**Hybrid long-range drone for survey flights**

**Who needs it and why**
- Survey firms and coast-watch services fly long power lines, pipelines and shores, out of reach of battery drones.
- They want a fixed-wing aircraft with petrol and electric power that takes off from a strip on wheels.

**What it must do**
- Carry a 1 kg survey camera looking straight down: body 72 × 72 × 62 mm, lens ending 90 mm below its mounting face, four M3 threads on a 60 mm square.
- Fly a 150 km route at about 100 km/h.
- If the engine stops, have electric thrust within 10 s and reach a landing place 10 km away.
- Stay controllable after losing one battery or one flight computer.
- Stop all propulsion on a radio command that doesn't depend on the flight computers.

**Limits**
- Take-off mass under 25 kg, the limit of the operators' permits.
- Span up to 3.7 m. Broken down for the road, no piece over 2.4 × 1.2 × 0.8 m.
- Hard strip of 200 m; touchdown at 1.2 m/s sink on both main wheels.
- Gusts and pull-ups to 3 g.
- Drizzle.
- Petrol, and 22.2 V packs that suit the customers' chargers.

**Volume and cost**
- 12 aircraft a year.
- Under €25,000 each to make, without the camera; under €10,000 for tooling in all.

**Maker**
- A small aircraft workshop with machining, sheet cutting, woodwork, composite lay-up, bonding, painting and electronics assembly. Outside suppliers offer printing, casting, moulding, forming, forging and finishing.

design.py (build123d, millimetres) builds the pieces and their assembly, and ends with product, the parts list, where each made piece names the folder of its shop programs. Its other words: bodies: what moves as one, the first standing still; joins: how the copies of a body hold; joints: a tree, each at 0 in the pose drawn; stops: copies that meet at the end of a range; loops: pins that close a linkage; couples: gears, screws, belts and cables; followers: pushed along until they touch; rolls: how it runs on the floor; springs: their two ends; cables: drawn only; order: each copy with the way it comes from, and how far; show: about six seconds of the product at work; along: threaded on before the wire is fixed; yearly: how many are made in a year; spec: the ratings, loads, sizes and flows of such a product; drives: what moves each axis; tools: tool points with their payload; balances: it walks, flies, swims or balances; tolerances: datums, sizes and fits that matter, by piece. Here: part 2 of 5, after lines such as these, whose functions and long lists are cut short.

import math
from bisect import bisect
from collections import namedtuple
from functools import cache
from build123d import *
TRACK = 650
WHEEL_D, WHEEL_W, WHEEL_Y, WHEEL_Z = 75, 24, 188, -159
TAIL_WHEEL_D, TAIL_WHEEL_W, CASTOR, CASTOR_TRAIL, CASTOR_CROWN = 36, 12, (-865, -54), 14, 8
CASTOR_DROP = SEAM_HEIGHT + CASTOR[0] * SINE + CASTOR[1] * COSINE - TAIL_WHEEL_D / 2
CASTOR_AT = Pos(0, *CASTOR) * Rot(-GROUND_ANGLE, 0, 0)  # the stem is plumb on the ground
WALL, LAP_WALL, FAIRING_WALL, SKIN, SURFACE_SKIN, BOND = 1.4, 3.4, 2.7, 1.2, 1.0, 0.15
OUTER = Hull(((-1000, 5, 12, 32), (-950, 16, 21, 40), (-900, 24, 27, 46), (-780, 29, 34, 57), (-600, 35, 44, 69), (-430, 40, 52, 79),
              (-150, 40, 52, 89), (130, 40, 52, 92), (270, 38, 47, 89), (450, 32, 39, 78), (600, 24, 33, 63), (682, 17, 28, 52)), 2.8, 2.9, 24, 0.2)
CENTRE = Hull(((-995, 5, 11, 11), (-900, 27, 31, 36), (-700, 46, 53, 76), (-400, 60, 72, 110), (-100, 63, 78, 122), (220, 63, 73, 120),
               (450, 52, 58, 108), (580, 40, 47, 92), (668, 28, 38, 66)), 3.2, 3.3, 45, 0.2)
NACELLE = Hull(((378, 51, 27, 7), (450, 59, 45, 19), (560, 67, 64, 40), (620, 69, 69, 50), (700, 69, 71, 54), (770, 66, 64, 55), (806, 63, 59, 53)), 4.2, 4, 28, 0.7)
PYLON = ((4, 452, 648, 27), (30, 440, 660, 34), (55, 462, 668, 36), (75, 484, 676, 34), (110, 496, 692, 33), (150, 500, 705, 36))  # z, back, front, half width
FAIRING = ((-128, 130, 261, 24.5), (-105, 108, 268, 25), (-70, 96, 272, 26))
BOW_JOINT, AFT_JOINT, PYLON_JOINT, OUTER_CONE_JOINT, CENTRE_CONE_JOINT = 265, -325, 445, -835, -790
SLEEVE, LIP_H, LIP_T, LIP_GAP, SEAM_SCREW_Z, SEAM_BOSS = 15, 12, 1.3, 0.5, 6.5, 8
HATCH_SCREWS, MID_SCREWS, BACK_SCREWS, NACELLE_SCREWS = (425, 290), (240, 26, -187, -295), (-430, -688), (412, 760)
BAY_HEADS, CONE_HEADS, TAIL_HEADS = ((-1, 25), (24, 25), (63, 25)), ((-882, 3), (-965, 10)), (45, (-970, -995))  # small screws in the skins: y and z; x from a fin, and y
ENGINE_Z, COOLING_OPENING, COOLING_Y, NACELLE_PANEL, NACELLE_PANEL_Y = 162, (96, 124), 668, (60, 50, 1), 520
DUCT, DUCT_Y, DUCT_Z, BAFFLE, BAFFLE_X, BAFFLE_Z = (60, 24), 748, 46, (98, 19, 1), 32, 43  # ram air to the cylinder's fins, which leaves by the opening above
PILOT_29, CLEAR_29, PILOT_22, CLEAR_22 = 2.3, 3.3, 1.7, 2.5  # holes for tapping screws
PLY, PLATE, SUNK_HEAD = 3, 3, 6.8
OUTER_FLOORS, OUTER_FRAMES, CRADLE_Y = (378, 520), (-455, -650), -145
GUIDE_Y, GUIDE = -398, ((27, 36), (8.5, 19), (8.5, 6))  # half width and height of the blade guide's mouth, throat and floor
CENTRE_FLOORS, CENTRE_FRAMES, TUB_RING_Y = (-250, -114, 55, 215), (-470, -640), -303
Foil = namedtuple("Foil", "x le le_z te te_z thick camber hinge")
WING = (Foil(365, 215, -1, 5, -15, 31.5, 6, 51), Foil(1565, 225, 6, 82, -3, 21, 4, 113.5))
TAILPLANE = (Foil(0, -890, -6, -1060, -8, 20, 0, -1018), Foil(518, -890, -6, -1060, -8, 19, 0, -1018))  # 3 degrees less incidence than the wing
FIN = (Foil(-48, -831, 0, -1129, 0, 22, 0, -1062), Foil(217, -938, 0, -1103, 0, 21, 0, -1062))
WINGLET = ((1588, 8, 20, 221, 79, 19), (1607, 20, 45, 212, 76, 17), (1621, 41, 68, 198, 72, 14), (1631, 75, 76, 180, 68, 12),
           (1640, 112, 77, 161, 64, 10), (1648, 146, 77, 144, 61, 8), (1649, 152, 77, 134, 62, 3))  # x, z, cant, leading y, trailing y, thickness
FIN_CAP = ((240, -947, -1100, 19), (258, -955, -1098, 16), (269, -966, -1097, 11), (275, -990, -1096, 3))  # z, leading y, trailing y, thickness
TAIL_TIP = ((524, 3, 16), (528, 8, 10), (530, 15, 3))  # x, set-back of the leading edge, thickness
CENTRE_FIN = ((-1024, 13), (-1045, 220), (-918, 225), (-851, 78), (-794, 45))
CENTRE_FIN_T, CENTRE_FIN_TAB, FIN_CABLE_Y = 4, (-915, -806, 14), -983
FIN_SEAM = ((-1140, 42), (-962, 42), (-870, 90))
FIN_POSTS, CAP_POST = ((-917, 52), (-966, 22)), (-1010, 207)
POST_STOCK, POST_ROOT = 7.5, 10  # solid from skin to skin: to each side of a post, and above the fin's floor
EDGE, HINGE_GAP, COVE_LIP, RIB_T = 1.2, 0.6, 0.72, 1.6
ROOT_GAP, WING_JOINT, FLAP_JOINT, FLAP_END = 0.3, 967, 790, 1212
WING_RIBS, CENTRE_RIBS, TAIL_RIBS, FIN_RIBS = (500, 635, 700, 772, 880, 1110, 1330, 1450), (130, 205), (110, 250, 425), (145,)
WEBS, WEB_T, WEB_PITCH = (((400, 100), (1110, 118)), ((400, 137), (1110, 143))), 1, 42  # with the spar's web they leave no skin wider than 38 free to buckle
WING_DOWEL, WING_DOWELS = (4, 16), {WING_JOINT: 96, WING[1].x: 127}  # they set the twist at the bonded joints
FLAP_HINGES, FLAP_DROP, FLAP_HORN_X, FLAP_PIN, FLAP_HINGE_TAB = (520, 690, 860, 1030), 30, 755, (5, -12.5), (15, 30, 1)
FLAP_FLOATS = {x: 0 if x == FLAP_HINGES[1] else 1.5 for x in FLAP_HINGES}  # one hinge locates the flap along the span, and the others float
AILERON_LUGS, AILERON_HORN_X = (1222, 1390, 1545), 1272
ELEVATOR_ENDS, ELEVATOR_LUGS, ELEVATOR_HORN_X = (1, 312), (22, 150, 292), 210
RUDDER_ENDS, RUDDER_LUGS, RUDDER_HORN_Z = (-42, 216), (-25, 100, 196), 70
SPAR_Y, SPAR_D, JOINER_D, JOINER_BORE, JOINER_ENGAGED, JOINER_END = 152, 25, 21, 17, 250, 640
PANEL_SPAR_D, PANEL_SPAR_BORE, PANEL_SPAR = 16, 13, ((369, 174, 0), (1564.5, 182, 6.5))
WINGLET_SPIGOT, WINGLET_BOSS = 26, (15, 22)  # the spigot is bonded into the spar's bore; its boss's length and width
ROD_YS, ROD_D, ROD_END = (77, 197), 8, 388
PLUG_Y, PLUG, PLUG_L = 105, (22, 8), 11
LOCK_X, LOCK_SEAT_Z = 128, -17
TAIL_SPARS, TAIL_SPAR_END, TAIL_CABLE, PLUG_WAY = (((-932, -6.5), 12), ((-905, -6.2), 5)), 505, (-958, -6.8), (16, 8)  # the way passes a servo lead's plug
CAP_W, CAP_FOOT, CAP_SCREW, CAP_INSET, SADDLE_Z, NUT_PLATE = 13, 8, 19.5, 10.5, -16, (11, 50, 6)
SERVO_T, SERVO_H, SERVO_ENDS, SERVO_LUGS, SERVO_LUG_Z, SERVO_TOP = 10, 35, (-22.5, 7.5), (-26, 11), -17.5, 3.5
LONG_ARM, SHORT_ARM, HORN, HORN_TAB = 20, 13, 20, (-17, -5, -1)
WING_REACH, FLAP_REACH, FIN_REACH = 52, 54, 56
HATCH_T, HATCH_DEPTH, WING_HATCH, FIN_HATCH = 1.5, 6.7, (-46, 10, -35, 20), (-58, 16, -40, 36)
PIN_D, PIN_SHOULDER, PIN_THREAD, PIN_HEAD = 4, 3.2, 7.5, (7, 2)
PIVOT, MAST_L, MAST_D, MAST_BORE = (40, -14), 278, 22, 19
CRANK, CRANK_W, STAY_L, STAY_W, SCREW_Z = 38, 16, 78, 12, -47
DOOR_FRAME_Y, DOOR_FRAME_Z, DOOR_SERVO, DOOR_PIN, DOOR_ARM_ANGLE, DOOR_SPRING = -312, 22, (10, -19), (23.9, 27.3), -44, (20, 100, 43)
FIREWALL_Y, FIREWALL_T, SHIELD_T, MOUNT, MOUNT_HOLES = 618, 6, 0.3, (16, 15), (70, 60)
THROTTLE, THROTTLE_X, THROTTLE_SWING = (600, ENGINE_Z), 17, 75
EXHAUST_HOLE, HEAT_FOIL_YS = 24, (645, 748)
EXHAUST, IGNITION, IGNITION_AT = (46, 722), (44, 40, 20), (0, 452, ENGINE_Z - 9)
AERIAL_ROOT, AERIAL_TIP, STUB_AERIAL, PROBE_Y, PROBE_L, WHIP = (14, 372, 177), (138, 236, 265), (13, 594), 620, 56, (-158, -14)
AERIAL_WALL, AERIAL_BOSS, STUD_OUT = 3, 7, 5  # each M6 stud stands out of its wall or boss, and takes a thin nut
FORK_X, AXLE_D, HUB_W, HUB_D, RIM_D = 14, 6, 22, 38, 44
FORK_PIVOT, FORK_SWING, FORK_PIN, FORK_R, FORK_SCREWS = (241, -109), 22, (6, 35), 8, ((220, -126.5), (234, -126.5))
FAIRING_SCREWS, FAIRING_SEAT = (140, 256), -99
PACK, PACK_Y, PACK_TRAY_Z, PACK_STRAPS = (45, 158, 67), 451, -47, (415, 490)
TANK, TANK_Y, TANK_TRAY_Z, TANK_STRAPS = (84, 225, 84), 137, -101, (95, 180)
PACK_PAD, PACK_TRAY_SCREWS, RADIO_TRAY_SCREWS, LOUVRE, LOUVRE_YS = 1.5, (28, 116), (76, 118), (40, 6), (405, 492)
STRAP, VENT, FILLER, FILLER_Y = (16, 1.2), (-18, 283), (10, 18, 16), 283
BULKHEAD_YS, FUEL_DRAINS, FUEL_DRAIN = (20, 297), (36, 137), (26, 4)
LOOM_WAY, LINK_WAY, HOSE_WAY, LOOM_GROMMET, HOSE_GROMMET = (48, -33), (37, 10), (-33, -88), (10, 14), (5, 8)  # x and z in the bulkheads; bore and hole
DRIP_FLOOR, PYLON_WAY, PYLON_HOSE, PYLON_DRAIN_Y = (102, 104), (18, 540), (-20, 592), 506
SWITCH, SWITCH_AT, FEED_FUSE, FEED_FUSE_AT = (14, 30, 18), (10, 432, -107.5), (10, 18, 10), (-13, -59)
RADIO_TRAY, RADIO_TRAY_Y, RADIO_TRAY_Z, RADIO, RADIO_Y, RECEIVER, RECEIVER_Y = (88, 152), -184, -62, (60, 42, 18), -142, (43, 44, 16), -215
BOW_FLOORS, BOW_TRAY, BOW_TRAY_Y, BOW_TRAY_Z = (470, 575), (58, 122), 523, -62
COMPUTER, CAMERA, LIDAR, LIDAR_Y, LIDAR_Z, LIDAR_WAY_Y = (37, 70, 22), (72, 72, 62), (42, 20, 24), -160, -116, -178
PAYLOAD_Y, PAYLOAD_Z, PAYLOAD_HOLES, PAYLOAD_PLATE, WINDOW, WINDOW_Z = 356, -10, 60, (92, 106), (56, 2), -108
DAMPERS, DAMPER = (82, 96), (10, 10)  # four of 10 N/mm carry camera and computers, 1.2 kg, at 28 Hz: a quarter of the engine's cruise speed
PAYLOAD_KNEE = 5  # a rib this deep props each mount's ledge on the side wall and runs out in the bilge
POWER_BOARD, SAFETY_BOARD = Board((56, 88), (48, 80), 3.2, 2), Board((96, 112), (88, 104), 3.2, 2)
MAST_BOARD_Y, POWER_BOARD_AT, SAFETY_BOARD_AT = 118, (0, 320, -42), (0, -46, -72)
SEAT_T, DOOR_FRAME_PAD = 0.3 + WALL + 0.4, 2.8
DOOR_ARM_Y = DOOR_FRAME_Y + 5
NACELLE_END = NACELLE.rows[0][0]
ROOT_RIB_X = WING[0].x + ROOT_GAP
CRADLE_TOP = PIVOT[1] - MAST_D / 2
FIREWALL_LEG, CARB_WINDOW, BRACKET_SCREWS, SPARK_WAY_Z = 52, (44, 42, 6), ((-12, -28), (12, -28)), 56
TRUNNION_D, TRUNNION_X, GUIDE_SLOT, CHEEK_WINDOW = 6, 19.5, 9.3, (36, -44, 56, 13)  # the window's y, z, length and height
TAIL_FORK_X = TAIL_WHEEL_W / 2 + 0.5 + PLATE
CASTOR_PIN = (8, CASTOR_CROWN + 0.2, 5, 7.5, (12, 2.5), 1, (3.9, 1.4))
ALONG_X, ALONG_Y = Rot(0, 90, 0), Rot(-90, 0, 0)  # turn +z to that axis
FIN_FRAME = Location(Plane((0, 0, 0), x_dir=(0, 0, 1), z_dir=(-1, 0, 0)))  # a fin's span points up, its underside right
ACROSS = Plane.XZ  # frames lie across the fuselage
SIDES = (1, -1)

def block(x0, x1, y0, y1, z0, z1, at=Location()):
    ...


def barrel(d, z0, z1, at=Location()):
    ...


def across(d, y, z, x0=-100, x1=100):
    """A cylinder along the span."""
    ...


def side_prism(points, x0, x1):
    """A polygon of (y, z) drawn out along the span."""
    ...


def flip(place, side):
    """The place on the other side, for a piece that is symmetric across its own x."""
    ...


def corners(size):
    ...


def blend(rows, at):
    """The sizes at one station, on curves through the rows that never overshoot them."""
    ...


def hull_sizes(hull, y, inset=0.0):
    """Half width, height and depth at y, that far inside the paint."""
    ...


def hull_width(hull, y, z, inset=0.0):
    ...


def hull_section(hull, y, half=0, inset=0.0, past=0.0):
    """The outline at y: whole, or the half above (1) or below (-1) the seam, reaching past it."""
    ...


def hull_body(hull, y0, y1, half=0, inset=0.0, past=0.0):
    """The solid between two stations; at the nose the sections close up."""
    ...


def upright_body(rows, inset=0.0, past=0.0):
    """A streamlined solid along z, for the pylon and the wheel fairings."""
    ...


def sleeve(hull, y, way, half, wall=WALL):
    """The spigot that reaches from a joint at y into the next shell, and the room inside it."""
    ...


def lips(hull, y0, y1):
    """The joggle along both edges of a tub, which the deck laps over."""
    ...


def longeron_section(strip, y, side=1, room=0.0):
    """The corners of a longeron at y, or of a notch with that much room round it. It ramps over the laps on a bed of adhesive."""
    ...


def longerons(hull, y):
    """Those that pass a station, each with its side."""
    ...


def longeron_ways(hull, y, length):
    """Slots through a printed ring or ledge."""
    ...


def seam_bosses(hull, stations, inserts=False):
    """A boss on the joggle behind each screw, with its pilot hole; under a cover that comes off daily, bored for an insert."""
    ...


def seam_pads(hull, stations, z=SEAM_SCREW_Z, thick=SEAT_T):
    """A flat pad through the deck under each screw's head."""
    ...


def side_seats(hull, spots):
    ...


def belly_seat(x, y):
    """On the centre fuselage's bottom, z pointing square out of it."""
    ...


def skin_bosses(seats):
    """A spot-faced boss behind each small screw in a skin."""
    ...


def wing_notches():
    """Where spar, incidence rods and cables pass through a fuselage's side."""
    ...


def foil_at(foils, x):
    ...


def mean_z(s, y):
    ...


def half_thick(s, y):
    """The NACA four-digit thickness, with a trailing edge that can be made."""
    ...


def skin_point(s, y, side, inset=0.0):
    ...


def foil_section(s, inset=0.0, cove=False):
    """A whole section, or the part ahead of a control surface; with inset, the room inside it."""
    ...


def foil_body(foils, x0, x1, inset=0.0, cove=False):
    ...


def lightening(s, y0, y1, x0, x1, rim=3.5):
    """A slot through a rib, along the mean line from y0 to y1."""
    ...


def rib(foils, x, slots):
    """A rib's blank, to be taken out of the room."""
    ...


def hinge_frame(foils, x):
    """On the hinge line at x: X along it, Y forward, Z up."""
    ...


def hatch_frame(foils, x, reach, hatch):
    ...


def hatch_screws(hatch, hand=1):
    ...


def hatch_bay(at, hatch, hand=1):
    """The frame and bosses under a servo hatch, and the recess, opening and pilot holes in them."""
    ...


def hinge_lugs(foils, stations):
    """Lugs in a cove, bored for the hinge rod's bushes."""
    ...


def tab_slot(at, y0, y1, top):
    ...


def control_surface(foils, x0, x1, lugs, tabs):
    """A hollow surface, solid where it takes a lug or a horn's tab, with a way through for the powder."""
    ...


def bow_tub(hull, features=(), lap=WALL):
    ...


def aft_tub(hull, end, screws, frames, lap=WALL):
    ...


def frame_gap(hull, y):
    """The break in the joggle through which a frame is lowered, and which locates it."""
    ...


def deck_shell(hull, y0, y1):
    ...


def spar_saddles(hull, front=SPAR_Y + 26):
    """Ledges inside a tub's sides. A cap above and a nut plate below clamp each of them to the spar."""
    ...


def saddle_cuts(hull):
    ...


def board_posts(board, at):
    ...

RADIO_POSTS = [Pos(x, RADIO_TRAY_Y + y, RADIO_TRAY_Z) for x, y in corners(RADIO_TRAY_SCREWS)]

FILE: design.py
def make_door_frame():
    """Hangs from the bay deck's sides, and carries both door servos behind it."""
    seat = hull_width(OUTER, DOOR_FRAME_Y, DOOR_FRAME_Z) + 0.3 - DOOR_FRAME_PAD
    x, z = DOOR_SERVO
    lugs_y = DOOR_ARM_Y - SERVO_TOP + SERVO_LUG_Z
    with BuildPart() as frame:
        with BuildSketch(Plane.XZ.offset(-DOOR_FRAME_Y - 2)):
            Polygon((-34, 18), (-34, -45), (-24, -58), (24, -58), (34, -45), (34, 18), (29, 18), (29, -42), (21, -51), (-21, -51), (-29, -42), (-29, 18), align=None)
        extrude(amount=4)
        add([across(6.4, DOOR_FRAME_Y, DOOR_FRAME_Z, s * (seat - 7.5), s * seat) for s in SIDES])
        add([block(s * 29, s * 34, DOOR_FRAME_Y - 2, DOOR_FRAME_Y + 2, 17, 20) for s in SIDES])
        add([block(-2, 2, lugs_y - 4, lugs_y + 4, -58, z + SERVO_LUGS[1]), block(-2, 2, lugs_y, DOOR_FRAME_Y, -58, -51)])
        add([across(6.5, lugs_y, z + lug, 1 - x, x - 1) for lug in SERVO_LUGS])
        add([across(PILOT_22, lugs_y, z + lug) for lug in SERVO_LUGS] + [across(PILOT_29, DOOR_FRAME_Y, DOOR_FRAME_Z)], mode=Mode.SUBTRACT)
    return frame.part


def make_wheel_fairing():
    back, front = FAIRING_SCREWS
    webs = [block(-30, 30, y0, y1, FAIRING_SEAT - 3, FAIRING_SEAT) for y0, y1 in ((back - 6, back + 6), (front - 4, front + 20))]
    with BuildPart() as fairing:
        add(upright_body(FAIRING))
        add([upright_body(FAIRING, FAIRING_WALL, 1).cut(*webs), *(barrel(CLEAR_29, FAIRING_SEAT - 4, FAIRING_SEAT + 1, Pos(0, y)) for y in FAIRING_SCREWS)], mode=Mode.SUBTRACT)
        add([hull_body(OUTER, 80, 285, -1, -0.08), barrel(7, -130, FAIRING_SEAT - 3, Pos(0, front))], mode=Mode.SUBTRACT)  # the hull, and the way to the front screw
    return fairing.part


FILLER_AT = Pos(0, FILLER_Y, -hull_sizes(CENTRE, FILLER_Y - FILLER[2] / 2)[2] - 0.05)
VENT_AT = belly_seat(*VENT)
PAYLOAD_BOSSES = [Pos(x, PAYLOAD_Y + y, PAYLOAD_Z - DAMPER[1]) for x, y in corners(DAMPERS)]


def payload_ledge(at):
    x, y, z = at.position
    side, knee = math.copysign(1, x), hull_width(CENTRE, y, z - 8, WALL) - PAYLOAD_KNEE - abs(x)
    return barrel(10, -8, 0, at).fuse(block(0, side * 30, -5, 5, -8, 0, at), block(side * knee, side * 30, -5, 5, -100, -8, at)).cut(*longeron_ways(CENTRE, y, 12))


def make_centre_bow_tub():
    ledges = [payload_ledge(at) for at in PAYLOAD_BOSSES]
    pane = Pos(0, PAYLOAD_Y, WINDOW_Z)
    pockets = lambda more, top: [block(-SWITCH[0] / 2 - more, SWITCH[0] / 2 + more, -SWITCH[1] / 2 - more, SWITCH[1] / 2 + more, -20, top, flip(Pos(*SWITCH_AT), s)) for s in SIDES]
    with BuildPart() as tub:
        bow_tub(CENTRE, [*ledges, *pockets(2, 10), barrel(FILLER[2], -20, 8, FILLER_AT), barrel(WINDOW[0] + 4, -20, WINDOW[1], pane)], LAP_WALL)
        add([*pockets(0.1, 12), barrel(FILLER[0] + 0.1, -5, 10, FILLER_AT), barrel(HOSE_GROMMET[1], -4, 2, VENT_AT)], mode=Mode.SUBTRACT)  # for both switches, the filler and the tank's vent
        add(lips(CENTRE, BOW_JOINT + 12, 606))
        add([frame_gap(CENTRE, y) for y in (BULKHEAD_YS[1], *BOW_FLOORS)], mode=Mode.SUBTRACT)
        seam_bosses(CENTRE, HATCH_SCREWS, inserts=True)
        add([barrel(4, -7, 1, at) for at in PAYLOAD_BOSSES], mode=Mode.SUBTRACT)
        add([barrel(WINDOW[0] - 6, -20, 1, pane), barrel(WINDOW[0] + 0.3, 0, 3, pane)], mode=Mode.SUBTRACT)  # the camera's window
    return tub.part


def make_centre_mid_tub():
    posts, pilots = board_posts(SAFETY_BOARD, SAFETY_BOARD_AT)
    bow_lap = BOW_JOINT - 2 * SLEEVE
    ring = block(-70, 70, TUB_RING_Y - 1.5, TUB_RING_Y + 1.5, -130, 5).cut(hull_body(CENTRE, TUB_RING_Y - 9, TUB_RING_Y + 9, -1, 10).cut(block(-70, 70, -400, 0, -12, 5)), *longeron_ways(CENTRE, TUB_RING_Y, 4))
    with BuildPart() as tub:
        add(hull_body(CENTRE, AFT_JOINT, BOW_JOINT, -1))
        add(hull_body(CENTRE, AFT_JOINT - 1, TUB_RING_Y, -1, LAP_WALL, 1).cut(ring), mode=Mode.SUBTRACT)
        add(hull_body(CENTRE, bow_lap - 2, BOW_JOINT + 1, -1, LAP_WALL, 1), mode=Mode.SUBTRACT)
        add(hull_body(CENTRE, TUB_RING_Y, bow_lap, -1, WALL, 1).cut(ring, *spar_saddles(CENTRE), *posts, *(barrel(7, -70, 0, at) for at in RADIO_POSTS), block(-22, 22, LIDAR_Y - 13, LIDAR_Y + 13, -130, LIDAR_Z)), mode=Mode.SUBTRACT)
        add(lips(CENTRE, AFT_JOINT + SLEEVE + 3, 64) + lips(CENTRE, 208, BOW_JOINT - SLEEVE - 3))
        add([frame_gap(CENTRE, y) for y in (BULKHEAD_YS[0], *CENTRE_FLOORS)], mode=Mode.SUBTRACT)
        seam_bosses(CENTRE, MID_SCREWS)
        add(saddle_cuts(CENTRE) + pilots + [barrel(PILOT_29, -9, 1, at) for at in RADIO_POSTS] + [barrel(12, -130, -110, Pos(s * 8, LIDAR_Y)) for s in SIDES], mode=Mode.SUBTRACT)
        with BuildSketch(Plane.XY.offset(-130)):  # drains and vents of the fuel bay
            with Locations(*((x, y) for x in (-12, 0, 12) for y in FUEL_DRAINS)):
                SlotOverall(*FUEL_DRAIN, rotation=90)
        extrude(amount=20, mode=Mode.SUBTRACT)
    return tub.part


def make_centre_aft_tub():
    return aft_tub(CENTRE, CENTRE_CONE_JOINT, BACK_SCREWS, CENTRE_FRAMES, LAP_WALL)


def centre_deck(y0, y1, screws, notches=()):
    with BuildPart() as deck:
        deck_shell(CENTRE, y0 + 0.3, y1)
        seam_pads(CENTRE, screws)
        if notches:
            add(notches, mode=Mode.SUBTRACT)
    return deck.part


def make_avionics_hatch():
    return centre_deck(BOW_JOINT, PYLON_JOINT - 0.3, HATCH_SCREWS)


def make_centre_mid_deck():
    return centre_deck(AFT_JOINT, BOW_JOINT, MID_SCREWS, wing_notches())


def make_centre_aft_deck():
    return centre_deck(CENTRE_CONE_JOINT, AFT_JOINT, BACK_SCREWS)


NACELLE_AT = Pos(0, 0, ENGINE_Z)


def aerial_frame(side):
    root, tip = Vector(AERIAL_ROOT), Vector(AERIAL_TIP)
    return flip(Location(Plane(root, x_dir=(tip - root).cross(Vector(0, 0, 1)), z_dir=tip - root)), side)


def nacelle_inlets():
    """The hub's opening and the cooling inlets beside it."""
    return [barrel(42, 790, 820, ALONG_Y), *(barrel(16, 790, 820, Pos(s * 29, 0, t * 17) * ALONG_Y) for s in SIDES for t in SIDES)]


def make_pylon():
    """The centre nose's deck, the pylon and the lower half of the nacelle in one."""
    pad = block(-24, 24, IGNITION_AT[1] - 22, IGNITION_AT[1] + 22, -40, IGNITION_AT[2] - ENGINE_Z)
    ways = [*((LOOM_GROMMET[0] + 2, Pos(s * PYLON_WAY[0], PYLON_WAY[1], DRIP_FLOOR[0])) for s in SIDES), (6, Pos(*PYLON_HOSE, DRIP_FLOOR[0]))]
    floor = block(-40, 40, 480, 710, *DRIP_FLOOR).fuse(*(barrel(d + 3, 0, 10, at) for d, at in ways))  # catches what drips from the carburettor
    floor = floor.cut(*(barrel(d, -1, 11, at) for d, at in ways), block(-FIREWALL_LEG / 2 - BOND, FIREWALL_LEG / 2 + BOND, FIREWALL_Y - BOND, FIREWALL_Y + FIREWALL_T + BOND, 90, 120))
    with BuildPart() as tub:
        add(lips(NACELLE, 398, 776))
        seam_bosses(NACELLE, NACELLE_SCREWS, inserts=True)
    with BuildPart() as pylon:
        add([hull_body(CENTRE, PYLON_JOINT, 700, 1), upright_body(PYLON).cut(block(-60, 60, 400, PYLON_JOINT + 3, 0, 60)), NACELLE_AT * hull_body(NACELLE, NACELLE_END, 900, -1)])
        add(hull_body(CENTRE, PYLON_JOINT - 1, 700, 1, WALL, 1), mode=Mode.SUBTRACT)
        add([*upright_body(PYLON, WALL, 1).cut(floor).solids(), across(5, PYLON_DRAIN_Y, DRIP_FLOOR[1] + 2.4, -40, 0)], mode=Mode.SUBTRACT)
        add(NACELLE_AT * hull_body(NACELLE, NACELLE_END + 4, 900, -1, WALL, 1).cut(pad), mode=Mode.SUBTRACT)
        add(NACELLE_AT * tub.part)
        add(block(-24, 24, NACELLE_END - 12, NACELLE_END + 3, ENGINE_Z - 4, ENGINE_Z + 24))  # block for the aerials, whose nuts are reached from the nacelle
        add([barrel(d, z0, z1, aerial_frame(s)) for s in SIDES for d, z0, z1 in ((36, 0, 30), (6.2, -4, 1), (14, -20, -AERIAL_WALL))], mode=Mode.SUBTRACT)
        add([NACELLE_AT * cut for cut in (*nacelle_inlets(), frame_gap(NACELLE, FIREWALL_Y + 1.5), frame_gap(NACELLE, FIREWALL_Y + 4.5), barrel(EXHAUST_HOLE, -70, -20, Pos(*EXHAUST)))], mode=Mode.SUBTRACT)
    return pylon.part


STUB_Z = ENGINE_Z + hull_sizes(NACELLE, STUB_AERIAL[1])[1] + 1


def make_nacelle_cover():
    wide, long, proud = NACELLE_PANEL
    with BuildPart() as panel:
        with BuildSketch():
            with Locations((0, NACELLE_PANEL_Y)):
                RectangleRounded(wide, long, 12)
        extrude(amount=80)
        add(hull_body(NACELLE, NACELLE_PANEL_Y - long, NACELLE_PANEL_Y + long, 1, -proud), mode=Mode.INTERSECT)
    with BuildPart() as duct:
        with BuildSketch(ACROSS.offset(-DUCT_Y)):
            with Locations((0, DUCT_Z)):
                RectangleRounded(DUCT[0] + 2 * RIB_T, DUCT[1] + 2 * RIB_T, 6)
        extrude(amount=-70)
        add([block(s * (BAFFLE_X - 5), s * (BAFFLE_X + 2.5), DUCT_Y, DUCT_Y + 12, BAFFLE_Z - 2, 80) for s in SIDES])
    with BuildPart() as cover:
        add([hull_body(NACELLE, NACELLE_END, 900, 1), panel.part])
        add(hull_body(NACELLE, NACELLE_END - 1, 901, 1, WALL, 1).cut(duct.part), mode=Mode.SUBTRACT)
        with BuildSketch(Plane.XY.offset(45)):
            with Locations((0, COOLING_Y)):
                RectangleRounded(*COOLING_OPENING, 30)
        extrude(amount=40, mode=Mode.SUBTRACT)
        with BuildSketch(ACROSS.offset(1 - DUCT_Y)):
            with Locations((0, DUCT_Z)):
                RectangleRounded(*DUCT, 4.5)
        extrude(amount=-72, mode=Mode.SUBTRACT)
        add([block(s * BAFFLE_X - 0.65, s * BAFFLE_X + 0.65, DUCT_Y - 1, DUCT_Y + 10.2, BAFFLE_Z - 0.1, BAFFLE_Z + BAFFLE[1] + 0.1) for s in SIDES], mode=Mode.SUBTRACT)
        seam_pads(NACELLE, NACELLE_SCREWS)
        add(barrel(12, STUB_Z - ENGINE_Z - AERIAL_BOSS, STUB_Z - ENGINE_Z, Pos(*STUB_AERIAL)))
        add([*nacelle_inlets(), barrel(6.2, 40, 90, Pos(*STUB_AERIAL))], mode=Mode.SUBTRACT)
    return cover.part


# ======== Tail
def tail_spar_holes(x0=-600, x1=600):
    return [across(d + BOND, y, z, x0, x1) for (y, z), d in TAIL_SPARS]


def plug_way(at, length):
    """A slot, long fore and aft, that a lead passes with its plug on."""
    with BuildSketch() as slot:
        SlotOverall(*PLUG_WAY, rotation=90)
    return at * Solid.extrude(slot.face(), Vector(0, 0, length))


def fin_side(way):
    """All that lies above (1) or below (-1) the seam between fin and tail cone."""
    (y0, z0), _, (y1, z1) = FIN_SEAM
    return side_prism([*FIN_SEAM, (OUTER_CONE_JOINT - 3, z1), (OUTER_CONE_JOINT - 3, 400 * way), (y0, 400 * way)], -50, 50)


def fin_floor():
    return side_prism([(y, z + RIB_T) for y, z in FIN_SEAM] + [(y, z - RIB_T) for y, z in FIN_SEAM[::-1]], -50, 50)


def fin_seat(y, z):
    return Pos(half_thick(foil_at(FIN, z), y) + 0.3, y, z) * ALONG_X


def fin_post(y, z, top, grown=0.0):
    return block(-4 - grown, 4 + grown, y - 5 - grown, y + 5 + grown, z - 6 - grown, top)


def post_socket(y, z, top):
    """Stock round a post, the pad for its screw, and the cuts for both."""
    seat = fin_seat(y, z)
    return block(-30, 30, y - POST_STOCK, y + POST_STOCK, z - 8, top), barrel(7, -4, 0, seat), [fin_post(y, z, top + 10, BOND), barrel(CLEAR_29, -seat.position.X - 3, 1, seat)]


def fin_lugs(stations):
    with BuildPart() as lugs:
        hinge_lugs(FIN, stations)
    return FIN_FRAME * lugs.part


def fin_seam_z(y):
    (_, _), (y0, z0), (y1, z1) = FIN_SEAM
    return z0 + max(y - y0, 0) * (z1 - z0) / (y1 - y0)


def make_outer_tail_cone():
    foot, end = FIN[0].x, OUTER.rows[0][0]
    spigot, bore = sleeve(OUTER, OUTER_CONE_JOINT, 1, 0)
    sockets = [post_socket(y, z, fin_seam_z(y) + 5) for y, z in FIN_POSTS]
    stock = [fin_floor(), across(16, *TAIL_SPARS[0][0]), block(-30, 30, CASTOR[0] - 18, CASTOR[0] + 24, -60, foot + 6), *(s[0] for s in sockets)]
    stub = (FIN_FRAME * foil_body(FIN, foot, 100, cove=True)) & fin_side(-1)
    stub_room = (FIN_FRAME * foil_body(FIN, foot + 3, 101, SKIN, True)) & fin_side(-1)
    with BuildPart() as cone:
        add([hull_body(OUTER, end, OUTER_CONE_JOINT), spigot, stub])
        add(hull_body(OUTER, end + 15, OUTER_CONE_JOINT - 5, 0, WALL).cut(*stock[1:]), mode=Mode.SUBTRACT)
        add([stub_room.cut(*stock, block(-50, 50, OUTER_CONE_JOINT - 30, -700, -60, 20)), bore], mode=Mode.SUBTRACT)
        add([barrel(18, 0, 9, CASTOR_AT), fin_lugs(RUDDER_LUGS[:1]), *(s[1] for s in sockets)])
        add([*tail_spar_holes(), plug_way(Pos(-50, *TAIL_CABLE) * ALONG_X, 100), plug_way(Pos(0, FIN_CABLE_Y, 30), 20), barrel(6, -1, 9.5, CASTOR_AT), *(cut for s in sockets for cut in s[2])], mode=Mode.SUBTRACT)
    return cone.part


def make_castor_fork():
    """Swivels under the tail cone, so that the mast motors' thrust steers on the ground."""
    axle, r = (-CASTOR_TRAIL, -CASTOR_DROP), 6
    with BuildPart() as fork:
        with BuildSketch(Plane.YZ.offset(TAIL_FORK_X - PLATE)):
            Polygon((-TAIL_FORK_X, -0.2), (-TAIL_FORK_X, -CASTOR_CROWN), (axle[0] - r + 0.5, axle[1] + 2), (axle[0] + r - 1, axle[1] - 3), (TAIL_FORK_X, -CASTOR_CROWN), (TAIL_FORK_X, -0.2), align=None)
            with Locations(axle):
                Circle(r)
                Circle(2.1, mode=Mode.SUBTRACT)
        extrude(amount=PLATE)
        mirror(about=Plane.YZ)
        add(block(-TAIL_FORK_X, TAIL_FORK_X, -TAIL_FORK_X, TAIL_FORK_X, -CASTOR_CROWN, -0.2))
        add(barrel(CASTOR_PIN[0] + 0.25, -CASTOR_CROWN, 0), mode=Mode.SUBTRACT)
    return fork.part


def make_fin():
    top = FIN[1].x
    frame, hatch_cuts = hatch_bay(FIN_FRAME * hatch_frame(FIN, RUDDER_HORN_Z, FIN_REACH, FIN_HATCH), FIN_HATCH, -1)
    socket, pad, socket_cuts = post_socket(*CAP_POST, top + 1)
    ribs = [FIN_FRAME * rib(FIN, z, lambda s: [(s.hinge + 22, s.le - 25)]) for z in FIN_RIBS]
    roots = [block(-30, 30, y - POST_STOCK, y + POST_STOCK, z, fin_seam_z(y) + POST_ROOT) for y, z in FIN_POSTS]
    with BuildPart() as fin:
        add((FIN_FRAME * foil_body(FIN, 30, top, cove=True)) & fin_side(1))
        add((FIN_FRAME * foil_body(FIN, 29, top - RIB_T, SKIN, True)).cut(fin_floor(), frame, socket, *ribs, *roots), mode=Mode.SUBTRACT)
        add([fin_lugs(RUDDER_LUGS[1:]), pad, *(fin_post(y, z, fin_seam_z(y) + 4) for y, z in FIN_POSTS)])
        add([*hatch_cuts, *socket_cuts, plug_way(Pos(0, FIN_CABLE_Y, 30), 17), *(across(PILOT_29, y, z) for y, z in FIN_POSTS)], mode=Mode.SUBTRACT)
    return fin.part


def make_fin_cap():
    base = FIN[1]
    sections = [base, *(base._replace(x=z, le=le, te=te, thick=t) for z, le, te, t in FIN_CAP)]
    hollow = [base._replace(x=base.x + RIB_T), *sections[1:3]]
    with BuildPart() as cap:
        add(FIN_FRAME * Solid.make_loft([foil_section(s) for s in sections]))
        add(FIN_FRAME * Solid.make_loft([foil_section(s, SKIN + 0.8) for s in hollow]), mode=Mode.SUBTRACT)
        add(fin_post(*CAP_POST, base.x + 1))
        add([across(PILOT_29, *CAP_POST), *(barrel(8, base.x - 1, base.x + 4, Pos(0, CAP_POST[0] + t * 30)) for t in SIDES)], mode=Mode.SUBTRACT)
    return cap.part


def make_rudder():
    with BuildPart() as rudder:
        add(FIN_FRAME * control_surface(FIN, *RUDDER_ENDS, RUDDER_LUGS, (RUDDER_HORN_Z,)))
    return rudder.part


def make_centre_tail_cone():
    end = CENTRE.rows[0][0]
    spigot, bore = sleeve(CENTRE, CENTRE_CONE_JOINT, 1, 0)
    y0, y1, z = CENTRE_FIN_TAB
    webs = [block(-60, 60, y - RIB_T / 2, y + RIB_T / 2, z - 2, 60) for y in (y0 + 15, (y0 + y1) / 2, y1 - 15)]
    with BuildPart() as cone:
        add([hull_body(CENTRE, end, CENTRE_CONE_JOINT), spigot])
        add([hull_body(CENTRE, end + 6, CENTRE_CONE_JOINT - 5, 0, WALL).cut(across(16, *TAIL_SPARS[0][0]), block(-4, 4, y0 - 2, y1 + 2, z - 2, 60), *webs), bore], mode=Mode.SUBTRACT)
        add([*tail_spar_holes(), plug_way(Pos(-50, *TAIL_CABLE) * ALONG_X, 100), block(-CENTRE_FIN_T / 2 - 0.1, CENTRE_FIN_T / 2 + 0.1, y0 - 0.1, y1 + 0.1, z, 60)], mode=Mode.SUBTRACT)
        skin_bosses(side_seats(CENTRE, CONE_HEADS))
    return cone.part


def make_centre_fin():
    y0, y1, z = CENTRE_FIN_TAB
    spine = lambda a, b, n: [(y, hull_sizes(CENTRE, y)[1] + 0.15) for y in (a + (b - a) * k / n for k in range(n + 1))]
    front, back = spine(CENTRE_FIN[-1][0], y1, 2), spine(y0, CENTRE.rows[0][0], 5)
    with BuildPart() as fin:
        with BuildSketch(Plane.YZ):
            Polygon(*CENTRE_FIN[::-1], *back[::-1], (y0, z), (y1, z), *front[::-1], align=None)
        extrude(amount=CENTRE_FIN_T / 2, both=True)
    return fin.part


def tail_root(hull, x, way, gap):
    """The plan of a tail cone and its fin, at x, against which a tailplane panel ends."""
    def width(y):
        fin = half_thick(foil_at(FIN, -5), max(y, -1040)) if hull is OUTER else 0
        return max(hull_sizes(hull, max(y, hull.rows[0][0]))[0] * (hull is OUTER or y >= hull.rows[0][0] - 1), fin) + gap
    ys = [-880 - 5 * k for k in range(24)] + [-1000, -1010, -1025, -1040, -1070]
    plan = [(x + way * width(y), y, -40) for y in ys] + [(x - way * 50, y, -40) for y in (ys[-1], ys[0])]
    return Solid.extrude(Face(Wire.make_polygon(plan)), Vector(0, 0, 80))


def tail_ribs(x0, x1):
    return [rib(TAILPLANE, x, lambda s: [(s.hinge + 16, -945)]) for x in TAIL_RIBS if x0 < x < x1]


def tail_cable_slot(x0, x1):
    return lightening(TAILPLANE[0], -990, -948, x0, x1)


def tail_seats(way):
    """On the tailplane's top, inboard (-1) or outboard (1) of the right fin."""
    s = foil_at(TAILPLANE, TRACK / 2 + way * TAIL_HEADS[0])
    return [Pos(skin_point(s, y, 1)) * Pos(0, 0, 0.3) for y in TAIL_HEADS[1]]


@cache
def make_inner_tailplane():
    x = TRACK / 2
    frame, hatch_cuts = hatch_bay(hatch_frame(TAILPLANE, ELEVATOR_HORN_X, WING_REACH, WING_HATCH), WING_HATCH)
    ends = lambda gap: [tail_root(CENTRE, 0, 1, gap), tail_root(OUTER, x, -1, gap)]
    with BuildPart() as panel:
        add(foil_body(TAILPLANE, -1, x, cove=True).cut(*ends(0.15)))
        add(foil_body(TAILPLANE, -2, x + 1, SKIN, True).cut(*ends(0.15 + 2.5), frame, *tail_ribs(0, x)), mode=Mode.SUBTRACT)
        hinge_lugs(TAILPLANE, ELEVATOR_LUGS)
        skin_bosses(tail_seats(-1))
        add([*hatch_cuts, *tail_spar_holes(), tail_cable_slot(0, 40), tail_cable_slot(x - 40, x)], mode=Mode.SUBTRACT)
    return panel.part


@cache
def make_outer_tailplane():
    x, last = TRACK / 2, TAILPLANE[1]
    tip = [last, *(last._replace(x=u, le=last.le - back, te=last.te + back / 3, thick=t) for u, back, t in TAIL_TIP)]
    with BuildPart() as panel:
        add([foil_body(TAILPLANE, x, last.x).cut(tail_root(OUTER, x, 1, 0.15)), Solid.make_loft([foil_section(s) for s in tip])])
        add(foil_body(TAILPLANE, x - 1, last.x - 1, SKIN).cut(tail_root(OUTER, x, 1, 0.15 + 2.5), *tail_ribs(x, last.x), block(TAIL_SPAR_END - 6, 600, -942, -880, -20, 20)), mode=Mode.SUBTRACT)
        skin_bosses(tail_seats(1))
        add([*tail_spar_holes(0, TAIL_SPAR_END + 0.5), tail_cable_slot(x, x + 40)], mode=Mode.SUBTRACT)
    return panel.part


@cache
def make_elevator():
    return control_surface(TAILPLANE, *ELEVATOR_ENDS, ELEVATOR_LUGS, (ELEVATOR_HORN_X,))


# ======== Wing
CENTRE_WING = (blend(CENTRE.rows, 130)[0] + ROOT_GAP, TRACK / 2 - blend(OUTER.rows, 130)[0] - ROOT_GAP)
PANEL_SPAR_FRAME = Location(Plane(PANEL_SPAR[0], z_dir=Vector(PANEL_SPAR[1]) - Vector(PANEL_SPAR[0])))
PANEL_SPAR_L = math.dist(*PANEL_SPAR)


@cache
def make_centre_wing():
    foils = (WING[0]._replace(x=0), WING[0])
    x0, x1 = CENTRE_WING
    slots = lambda s: [(88, 132), (38, 68), (170, 191)]
    collars = [block(a, a + 10, SPAR_Y - 14.5, SPAR_Y + 14.5, -20, 20) for a in (x0, LOCK_X - 5, x1 - 10)]
    with BuildPart() as wing:
        add([foil_body(foils, x0, x1), barrel(10, LOCK_SEAT_Z, -13, Pos(LOCK_X, SPAR_Y))])
        add(foil_body(foils, x0 + RIB_T, x1 - RIB_T, SKIN).cut(*collars, *(rib(foils, x, slots) for x in CENTRE_RIBS[1:])), mode=Mode.SUBTRACT)
        add([across(SPAR_D + BOND, SPAR_Y, 0, 0, 400), *(across(ROD_D + BOND, y, 0, 0, 400) for y in ROD_YS), barrel(4.5, -25, 0, Pos(LOCK_X, SPAR_Y))], mode=Mode.SUBTRACT)
        add([lightening(WING[0], 88, 132, x - 3, x + 3) for x in (x0, x1)], mode=Mode.SUBTRACT)
    return wing.part

def wing_slots(s):
    return [(s.hinge + 20, 136 if s.x < JOINER_END + 20 else 166)]


def along_spar(x, y=None):
    """A place at x whose z runs with the panel's spar: on its axis, or on the mean line at y."""
    root, tip = (Vector(end) for end in PANEL_SPAR)
    spot = root + (tip - root) * ((x - root.X) / (tip.X - root.X)) if y is None else (x, y, mean_z(foil_at(WING, x), y))
    return Location(Plane(spot, z_dir=tip - root))


def dowel_hole(x):
    d, length = WING_DOWEL
    return barrel(d + BOND, -length / 2 - 0.3, length / 2 + 0.3, along_spar(x, WING_DOWELS[x]))


def joint_holes(*stations):
    """The spar's hole, and at each bonded joint its lead-ins and the dowel's hole."""
    r = PANEL_SPAR_D / 2 + BOND
    mouths = [along_spar(x) * Rot(turn, 0, 0) * Solid.make_cone(r + 0.8, r - 0.2, 2.5, Plane((0, 0, -0.5))) for x in stations for turn in (0, 180)]
    return [barrel(2 * r, -10, PANEL_SPAR_L + 10, PANEL_SPAR_FRAME), *mouths, *map(dowel_hole, stations)]


def dowel_boss(x):
    return block(x - WING_DOWEL[1] / 2 - 2, x + WING_DOWEL[1] / 2 + 2, WING_DOWELS[x] - 3.5, WING_DOWELS[x] + 3.5, -20, 20)


def web(start, end, pierced=True):
    """A web's blank from skin to skin, between two points of the plan."""
    (x0, y0), (x1, y1) = start[:2], end[:2]
    plan = [(x0, y0 - WEB_T / 2, -30), (x1, y1 - WEB_T / 2, -30), (x1, y1 + WEB_T / 2, -30), (x0, y0 + WEB_T / 2, -30)]
    blank = Solid.extrude(Face(Wire.make_polygon(plan)), Vector(0, 0, 60))
    if not pierced:
        return blank
    with BuildSketch(ACROSS) as holes:
        for x in range(x0 + WEB_PITCH // 2, x1 - WEB_PITCH // 2, WEB_PITCH):
            s, y = foil_at(WING, x), y0 + (y1 - y0) * (x - x0) / (x1 - x0)
            if all(abs(x - station) > 16 for station in (*WING_RIBS, WING_JOINT)):
                with Locations((x, mean_z(s, y))):
                    SlotOverall(28, round(2 * half_thick(s, y)) - 9)
    bay = block(WING_HATCH[0] - 3, WING_HATCH[1] + 3, -45, 30, -30, SERVO_T / 2 + 1.2, hatch_frame(WING, FLAP_HORN_X, FLAP_REACH, WING_HATCH))  # a stringer is left over the servo
    return blank.cut(bay, *(Solid.extrude(hole, Vector(0, 200, 0)) for hole in holes.sketch.faces()))


def wing_skin(x0, x1, servo_x, reach, stock=()):
    """One length of the outer wing: skin, ribs, cove, a servo bay and sockets for the flap's hinges."""
    frame, hatch_cuts = hatch_bay(hatch_frame(WING, servo_x, reach, WING_HATCH), WING_HATCH)
    hinges = [hinge_frame(WING, x) * Pos(PLATE + 0.1 + play) for x, play in FLAP_FLOATS.items() if x0 < x < x1]
    joints = [x for x in (x0, x1) if x in WING_DOWELS]
    ribs = [rib(WING, x, wing_slots) for x in WING_RIBS if x0 < x < x1]
    collars = [barrel(PANEL_SPAR_D + 3, x - PANEL_SPAR[0][0] - 8, x - PANEL_SPAR[0][0] + 8, PANEL_SPAR_FRAME) for x in (x0, x1)]
    slot = PANEL_SPAR_D / 2 + 2 * BOND
    spar_web = web(*PANEL_SPAR, pierced=False).cut(block(-5, 5, -slot, slot, -10, PANEL_SPAR_L + 10, PANEL_SPAR_FRAME))
    add(foil_body(WING, x0, x1, cove=True))
    room = foil_body(WING, x0 + RIB_T, x1 - RIB_T, SKIN, True).cut(frame, *ribs, *collars, *stock, *map(dowel_boss, joints), *(block(-4, 4, 0, 33, -25, 25, at) for at in hinges))
    add(room.cut(*spar_web.solids(), *(web(*ends) for ends in WEBS)), mode=Mode.SUBTRACT)
    ends = [lightening(foil_at(WING, x), *(wing_slots(foil_at(WING, x))[0] if x > 400 else (88, 132)), x - 3, x + 3) for x in (x0, x1)]
    add([*hatch_cuts, *ends, *joint_holes(*joints), *(tab_slot(at, *FLAP_HINGE_TAB) for at in hinges)], mode=Mode.SUBTRACT)


@cache
def make_inner_wing():
    x0 = ROOT_RIB_X + PLY
    stock = [block(a, a + 10, SPAR_Y - 12.5, SPAR_Y + 24, -20, 20) for a in (x0, JOINER_END - 8)] + [across(ROD_D + 3, y, 0, x0, ROD_END + 3) for y in ROD_YS]
    with BuildPart() as wing:
        wing_skin(x0, WING_JOINT, FLAP_HORN_X, FLAP_REACH, stock)
        add([across(JOINER_D + BOND, SPAR_Y, 0, 0, JOINER_END + 1), *(across(ROD_D + 0.3, y, 0, 0, ROD_END + 5) for y in ROD_YS)], mode=Mode.SUBTRACT)
    return wing.part


@cache
def make_outer_wing():
    with BuildPart() as wing:
        wing_skin(WING_JOINT, WING[1].x, AILERON_HORN_X, WING_REACH)
        hinge_lugs(WING, AILERON_LUGS)
    return wing.part


@cache
def make_winglet():
    tip = WING[1]
    mid = (tip.le_z + tip.te_z) / 2

    level = lambda le, te, t, k: Foil(0, le, (tip.le_z - mid) * k, te, (tip.te_z - mid) * k, t, tip.camber * k, 0)
    stations = [(Pos(), tip)] + [(Pos(x, 0, z) * Rot(0, -cant, 0), level(le, te, t, 1 - cant / 90)) for x, z, cant, le, te, t in WINGLET]

    def hollow(s):
        le, te = s.le - 3, s.te + 0.1 * (s.le - s.te)
        return s._replace(x=s.x + RIB_T * bool(s.x), le=le, le_z=mean_z(s, le), te=te, te_z=mean_z(s, te), thick=max(s.thick - 3.4, 1), camber=0.9 * s.camber)

    r, y, (boss_l, boss_w) = PANEL_SPAR_BORE / 2 - BOND, PANEL_SPAR[1][1], WINGLET_BOSS
    with BuildPart() as spigot:
        turned([(0, -WINGLET_SPIGOT), (r - 1, -WINGLET_SPIGOT), (r, 2 - WINGLET_SPIGOT), (r, 1), (0, 1)])
    with BuildPart() as winglet:
        add(Solid.make_loft([at * foil_section(s) for at, s in stations]))
        room = Solid.make_loft([at * foil_section(hollow(s)) for at, s in stations])
        add(room.cut(dowel_boss(tip.x), block(tip.x, tip.x + boss_l, y - boss_w / 2, y + boss_w / 2, -20, 30), block(tip.x, 1700, 0, 300, 100, 200)), mode=Mode.SUBTRACT)
        add(along_spar(tip.x) * spigot.part)
        add([dowel_hole(tip.x), lightening(tip, *wing_slots(tip)[0], tip.x - 3, tip.x + 3)], mode=Mode.SUBTRACT)
    return winglet.part


@cache
def make_inner_flap():
    return control_surface(WING, ROOT_RIB_X + PLY + 1, FLAP_JOINT, (), (*FLAP_HINGES[:2], FLAP_HORN_X))


@cache
def make_outer_flap():
    return control_surface(WING, FLAP_JOINT, FLAP_END - 1, (), FLAP_HINGES[2:])


@cache
def make_aileron():
    return control_surface(WING, FLAP_END + 1, WING[1].x - 1, AILERON_LUGS, (AILERON_HORN_X,))


def servo_hatch(hatch, hand):
    x0, x1, y0, y1 = hatch
    posts = [(hand * (SERVO_LUG_Z - SERVO_TOP), y) for y in SERVO_LUGS]
    with BuildPart() as cover:
        with BuildSketch(Plane.XY.offset(-HATCH_DEPTH)):
            with Locations((hand * (x0 + x1) / 2, (y0 + y1) / 2)):
                RectangleRounded(x1 - x0, y1 - y0, 1.5)
            SlotOverall(26, PLATE + 1.5, rotation=90, mode=Mode.SUBTRACT)
            with Locations(*hatch_screws(hatch, hand)):
                Circle(CLEAR_22 / 2, mode=Mode.SUBTRACT)
        extrude(amount=HATCH_T)
        add([barrel(6, HATCH_T - HATCH_DEPTH, -1, Pos(x, y)) for x, y in posts])
        add([barrel(PILOT_22, -10, 0, Pos(x, y)) for x, y in posts], mode=Mode.SUBTRACT)
    return cover.part


def make_servo_hatch_right():
    return servo_hatch(WING_HATCH, 1)


def make_servo_hatch_left():
    return servo_hatch(WING_HATCH, -1)


def make_fin_hatch():
    return servo_hatch(FIN_HATCH, -1)


# ======== Plywood and sheet
def frame_face(hull, y, inset, thick=PLY):
    """The room inside a hull at a frame, from the smaller of its two faces."""
    at = min((y - thick / 2, y + thick / 2), key=lambda v: sum(hull_sizes(hull, v)))
    return ACROSS.to_local_coords(Pos(0, -at, 0) * Face(hull_section(hull, at, 0, inset)))


def longeron_notches(hull, y):
    for strip, side in longerons(hull, y):
        Polygon(*((x, z) for x, _, z in longeron_section(strip, y, side, 0.5)), align=None, mode=Mode.SUBTRACT)


def ring_frame(hull, y):
    with BuildPart() as frame:
        with BuildSketch(ACROSS):
            add(frame_face(hull, y, WALL + BOND))
            add(frame_face(hull, y, 11), mode=Mode.SUBTRACT)
            longeron_notches(hull, y)
        extrude(amount=PLY / 2, both=True)
    return frame.part


def floor_frame(hull, y, level, width, top, ways):
    """A U that carries a tray of that width at that level; ways are (x, z, d) of holes for cables."""
    with BuildPart() as frame:
        with BuildSketch(ACROSS):
            add(frame_face(hull, y, WALL + BOND))
            with Locations((0, top)):
                Rectangle(200, 200, align=(Align.CENTER, Align.MIN), mode=Mode.SUBTRACT)
            with Locations((0, level)):
                Rectangle(width + 0.4, 200, align=(Align.CENTER, Align.MIN), mode=Mode.SUBTRACT)
            for x, z, d in ways:
                with Locations((x, z)):
                    Circle(d / 2, mode=Mode.SUBTRACT)
            longeron_notches(hull, y)
        extrude(amount=PLY / 2, both=True)
    return frame.part


def make_pack_floor_rear():
    return floor_frame(OUTER, OUTER_FLOORS[0], PACK_TRAY_Z, PACK[0], -8, [(0, -64, 24)])


def make_pack_floor_front():
    """Notched from above, so that the controller goes in with its leads and plugs on."""
    return floor_frame(OUTER, OUTER_FLOORS[1], PACK_TRAY_Z, PACK[0], PACK_TRAY_Z, [(0, PACK_TRAY_Z - 5, 24)])


def make_cradle_frame():
    return floor_frame(OUTER, CRADLE_Y, CRADLE_TOP - 6, 56, -6, [(0, -68, 26)])


def make_cradle():
    """The rubber saddle that receives the stowed mast."""
    with BuildPart() as cradle:
        with BuildSketch(ACROSS):
            with Locations((0, CRADLE_TOP - 7)):
                RectangleRounded(34, 26, 3)
            with Locations((0, PIVOT[1])):
                Circle(MAST_D / 2, mode=Mode.SUBTRACT)
            with Locations((0, CRADLE_TOP - 1)):  # room for the encoder's lead
                SlotOverall(7, 4, rotation=90, mode=Mode.SUBTRACT)
        extrude(amount=6)
    return cradle.part


def make_outer_frame_front():
    return ring_frame(OUTER, OUTER_FRAMES[0])


def make_outer_frame_rear():
    return ring_frame(OUTER, OUTER_FRAMES[1])


def make_blade_guide():
    """Its V takes the tip of the folding propeller, turns it true to the bay and holds it there."""
    mouth, _, floor = GUIDE
    with BuildPart() as guide:
        with BuildSketch(ACROSS):
            add(frame_face(OUTER, GUIDE_Y, WALL + BOND))
            Polygon((60, mouth[1]), *GUIDE, *((-x, z) for x, z in GUIDE[::-1]), (-60, mouth[1]), (-60, 80), (60, 80), align=None, mode=Mode.SUBTRACT)
            with Locations((0, floor[1] - 10)):
                RectangleRounded(54, 68, 22, align=(Align.CENTER, Align.MAX), mode=Mode.SUBTRACT)
            longeron_notches(OUTER, GUIDE_Y)
        extrude(amount=PLY / 2, both=True)
    return guide.part


def make_centre_frame_front():
    return ring_frame(CENTRE, CENTRE_FRAMES[0])


def make_centre_frame_rear():
    return ring_frame(CENTRE, CENTRE_FRAMES[1])


def make_radio_floor_rear():
    return floor_frame(CENTRE, CENTRE_FLOORS[0], RADIO_TRAY_Z, RADIO_TRAY[0], -8, [(-20, -85, 28), (20, -85, 28)])


def make_radio_floor_front():
    return floor_frame(CENTRE, CENTRE_FLOORS[1], RADIO_TRAY_Z, RADIO_TRAY[0], -8, [(-21, -88, 30), (21, -88, 30)])


def tank_cradle(y):
    return floor_frame(CENTRE, y, TANK_TRAY_Z, TANK[0], -44, [(0, -110, 9), (-50, -58, 8), (50, -58, 8)])


def make_tank_cradle_rear():
    return tank_cradle(CENTRE_FLOORS[2])


def make_tank_cradle_front():
    return tank_cradle(CENTRE_FLOORS[3])


def bulkhead_ways(y):
    """Where grommets line a bulkhead: the piece, x, z and the hole."""
    looms = [LOOM_WAY, LINK_WAY] if y == BULKHEAD_YS[0] else [LOOM_WAY]
    hose = [] if y == BULKHEAD_YS[0] else [("Hose grommet", *HOSE_WAY, HOSE_GROMMET[1])]
    return [("Loom grommet", s * x, z, LOOM_GROMMET[1]) for x, z in looms for s in SIDES] + hose


def bulkhead(y):
    with BuildPart() as wall:
        with BuildSketch(ACROSS):
            add(frame_face(CENTRE, y, WALL + BOND))
            for _, x, z, d in bulkhead_ways(y):
                with Locations((x, z)):
                    Circle(d / 2, mode=Mode.SUBTRACT)
            longeron_notches(CENTRE, y)
        extrude(amount=PLY / 2, both=True)
    return wall.part


def make_bulkhead_rear():
    return bulkhead(BULKHEAD_YS[0])


def make_bulkhead_front():
    return bulkhead(BULKHEAD_YS[1])


def make_bow_floor_rear():
    return floor_frame(CENTRE, BOW_FLOORS[0], BOW_TRAY_Z, BOW_TRAY[0], -30, [(0, -83, 26)])


def make_bow_floor_front():
    return floor_frame(CENTRE, BOW_FLOORS[1], BOW_TRAY_Z, BOW_TRAY[0], -30, [(0, -76, 16)])


def tray(width, length, holes):
    with BuildPart() as plate:
        with BuildSketch():
            RectangleRounded(width, length, 3)
            for x, y, d in holes:
                with Locations((x, y)):
                    Circle(d / 2, mode=Mode.SUBTRACT)
        extrude(amount=PLY)
    return plate.part


def make_pack_tray():
    with BuildPart() as plate:
        add(tray(PACK[0], PACK[1] + 4, []))
        with Locations(*((x, y, PLY) for x, y in corners(PACK_TRAY_SCREWS))):
            CounterSinkHole(1.7, SUNK_HEAD / 2, counter_sink_angle=90)
    return plate.part


def make_tank_tray():
    return tray(TANK[0], 190, [(0, 0, 54), (0, -66, 22), (0, 66, 22)])


def make_radio_tray():
    return tray(*RADIO_TRAY, [*((x, LIDAR_WAY_Y - RADIO_TRAY_Y, 20) for x in (-28, 0, 28)), *((x, y, 3.4) for x, y in corners(RADIO_TRAY_SCREWS))])


def make_bow_tray():
    return tray(*BOW_TRAY, [(0, -42, 20)])


def make_payload_plate():
    with BuildPart() as plate:
        with BuildSketch():
            RectangleRounded(*PAYLOAD_PLATE, 5)
            RectangleRounded(24, 54, 8, mode=Mode.SUBTRACT)
            with Locations((-32, 0), (32, 0)):
                SlotOverall(46, 16, rotation=90, mode=Mode.SUBTRACT)
            with Locations(*corners((PAYLOAD_HOLES, PAYLOAD_HOLES)), *corners(DAMPERS)):  # four M3 on a 60 square take the payload
                Circle(1.7, mode=Mode.SUBTRACT)
        extrude(amount=PLATE)
    return plate.part


def firewall_holes():
    with Locations((0, CARB_WINDOW[2])):
        RectangleRounded(*CARB_WINDOW[:2], 6, mode=Mode.SUBTRACT)
    with Locations(*corners(MOUNT_HOLES)):
        Circle(2.75, mode=Mode.SUBTRACT)
    with Locations(*BRACKET_SCREWS):
        Circle(1.7, mode=Mode.SUBTRACT)
    with Locations((0, SPARK_WAY_Z)):  # for the sparking plug's lead
        Circle(3.5, mode=Mode.SUBTRACT)


def make_firewall():
    """Firewall and pylon spar in one, from the nacelle down to the keel; its origin is on the crankshaft."""
    y = FIREWALL_Y + FIREWALL_T / 2
    with BuildSketch() as leg:
        add(Pos(0, -ENGINE_Z) * frame_face(CENTRE, y, WALL + BOND, FIREWALL_T))
        with Locations((0, -ENGINE_Z / 2)):
            Rectangle(FIREWALL_LEG, ENGINE_Z)
        Rectangle(FIREWALL_LEG, 600, mode=Mode.INTERSECT)
    with BuildPart() as wall:
        with BuildSketch(ACROSS):
            add([frame_face(NACELLE, y, WALL + BOND, FIREWALL_T), leg.sketch])
            firewall_holes()
            with Locations((0, -95), (0, -180)):
                SlotOverall(66, 22, rotation=90, mode=Mode.SUBTRACT)
        extrude(amount=-FIREWALL_T)
    return wall.part


def make_fire_shield():
    with BuildPart() as shield:
        with BuildSketch(ACROSS):
            add(frame_face(NACELLE, FIREWALL_Y + FIREWALL_T / 2, 4.5, FIREWALL_T))
            firewall_holes()
        extrude(amount=-SHIELD_T)
    return shield.part


def make_baffle():
    """Two of them hold the duct's air to the fins."""
    length, height, thick = BAFFLE
    with BuildPart() as baffle:
        with BuildSketch(Plane.YZ):
            with Locations((DUCT_Y + 10, BAFFLE_Z)):
                RectangleRounded(length, height, 2, align=(Align.MAX, Align.MIN))
        extrude(amount=thick / 2, both=True)
    return baffle.part


def make_throttle_bracket():
    """On the firewall's back; carries the throttle servo behind the carburettor."""
    x, y = THROTTLE_X - SERVO_TOP + SERVO_LUG_Z, THROTTLE[0] - WING_REACH - FIREWALL_Y
    with BuildPart() as bracket:
        add([block(-17, 17, y - 31, 0, -19, -16), block(-17, 17, -4, 0, -34, -16), side_prism([(-3, -33), (-3, -18), (y, -18)], -1.5, 1.5)])
        add([barrel(6, -17, -1, Pos(x, y + lug)) for lug in SERVO_LUGS])
        add([barrel(PILOT_22, -9, 0, Pos(x, y + lug)) for lug in SERVO_LUGS] + [barrel(3.4, -6, 1, Pos(u, 0, v) * ALONG_Y) for u, v in BRACKET_SCREWS], mode=Mode.SUBTRACT)
    return bracket.part


def make_root_rib():
    s = foil_at(WING, ROOT_RIB_X)._replace(x=-PLY / 2)
    with BuildPart() as root:
        extrude(Face(foil_section(s, cove=True)), amount=PLY, dir=(1, 0, 0))
        add([across(JOINER_D + BOND, SPAR_Y, 0), *(across(ROD_D + 0.2, y, 0) for y in ROD_YS)], mode=Mode.SUBTRACT)
        add(block(-5, 5, PLUG_Y - PLUG[0] / 2 - 0.1, PLUG_Y + PLUG[0] / 2 + 0.1, -PLUG[1] / 2 - 0.1, PLUG[1] / 2 + 0.1), mode=Mode.SUBTRACT)
    return root.part


def eared_plate(outline, ear, radius, bore):
    """A 3 mm plate in the plane of a linkage, with one round ear."""
    with BuildPart() as plate:
        with BuildSketch(Plane.YZ):
            Polygon(*outline, align=None)
            with Locations(ear):
                Circle(radius)
                Circle(bore / 2, mode=Mode.SUBTRACT)
        extrude(amount=PLATE / 2, both=True)
    return plate.part


def make_horn():
    back, front, top = HORN_TAB
    return eared_plate([(front, top), (back, top), (back, -7), (-3.2, -HORN - 2.4), (3.2, -HORN + 2.4), (front, -8)], (0, -HORN), 4, 3)


def make_flap_horn():
    back, front, top = HORN_TAB
    y, z = FLAP_PIN
    return eared_plate([(front, top), (back, top), (back, -9), (y - 1, z - 3.4), (y, z + 3.5), (front, z + 3.5)], FLAP_PIN, 3.6, 3)


def make_flap_arm():
    back, front, top = HORN_TAB
    return eared_plate([(front, top), (back, top), (back, -8), (-3.6, -FLAP_DROP - 1.7), (3.6, -FLAP_DROP + 1.7), (front, -10)], (0, -FLAP_DROP), 4, 3)


def make_flap_bracket():
    back, front, top = FLAP_HINGE_TAB
    return eared_plate([(front, top), (back, top), (back, -11), (-3.4, -FLAP_DROP + 2.9), (2.9, -FLAP_DROP - 3.4), (front, -11)], (0, -FLAP_DROP), 4.5, PIN_D + 0.1)


def make_stay():
    with BuildPart() as stay:
        with BuildSketch(Plane.YZ):
            SlotCenterPoint((STAY_L / 2, 0), (0, 0), STAY_W)
            with Locations((0, 0), (STAY_L, 0)):
                Circle(TRUNNION_D / 2 + 0.05, mode=Mode.SUBTRACT)
        extrude(amount=PLATE / 2, both=True)
    return stay.part


def make_nut_plate():
    width, length, thick = NUT_PLATE
    with BuildPart() as plate:
        with BuildSketch():
            RectangleRounded(width, length, 3)
            with Locations((0, -CAP_SCREW), (0, CAP_SCREW)):
                Circle(2.5, mode=Mode.SUBTRACT)
        extrude(amount=thick)
    return plate.part


def make_fork_leg():
    axle = (WHEEL_Y, WHEEL_Z)
    with BuildPart() as leg:
        with BuildSketch(Plane.YZ):
            Polygon(axle, FORK_SCREWS[1], FORK_PIVOT, align=None)
            offset(amount=FORK_R)
            for at, d in ((axle, AXLE_D + 0.1), (FORK_PIVOT, FORK_PIN[0]), *((at, 4.2) for at in FORK_SCREWS)):
                with Locations(at):
                    Circle(d / 2, mode=Mode.SUBTRACT)
        extrude(amount=PLATE / 2, both=True)
    return leg.part


def make_spar_cap():
    with BuildPart() as cap:
        with BuildSketch(Plane.YZ) as outline:
            with Locations((0, 0.5)):
                Rectangle(2 * CAP_SCREW + 12, CAP_FOOT - 0.5, align=(Align.CENTER, Align.MIN))
            Circle(SPAR_D / 2 + 3)
            fillet(outline.vertices().filter_by_position(Axis.Y, CAP_FOOT - 0.1, CAP_FOOT + 0.1).sort_by_distance((0, 0, 0))[:2], 3.2)
            with Locations((0, 0.5)):
                Rectangle(80, 30, align=(Align.CENTER, Align.MAX), mode=Mode.SUBTRACT)
            Circle(SPAR_D / 2, mode=Mode.SUBTRACT)
        extrude(amount=CAP_W / 2, both=True)
        with Locations((0, -CAP_SCREW, CAP_FOOT), (0, CAP_SCREW, CAP_FOOT)):
            Hole(2.75)
    return cap.part
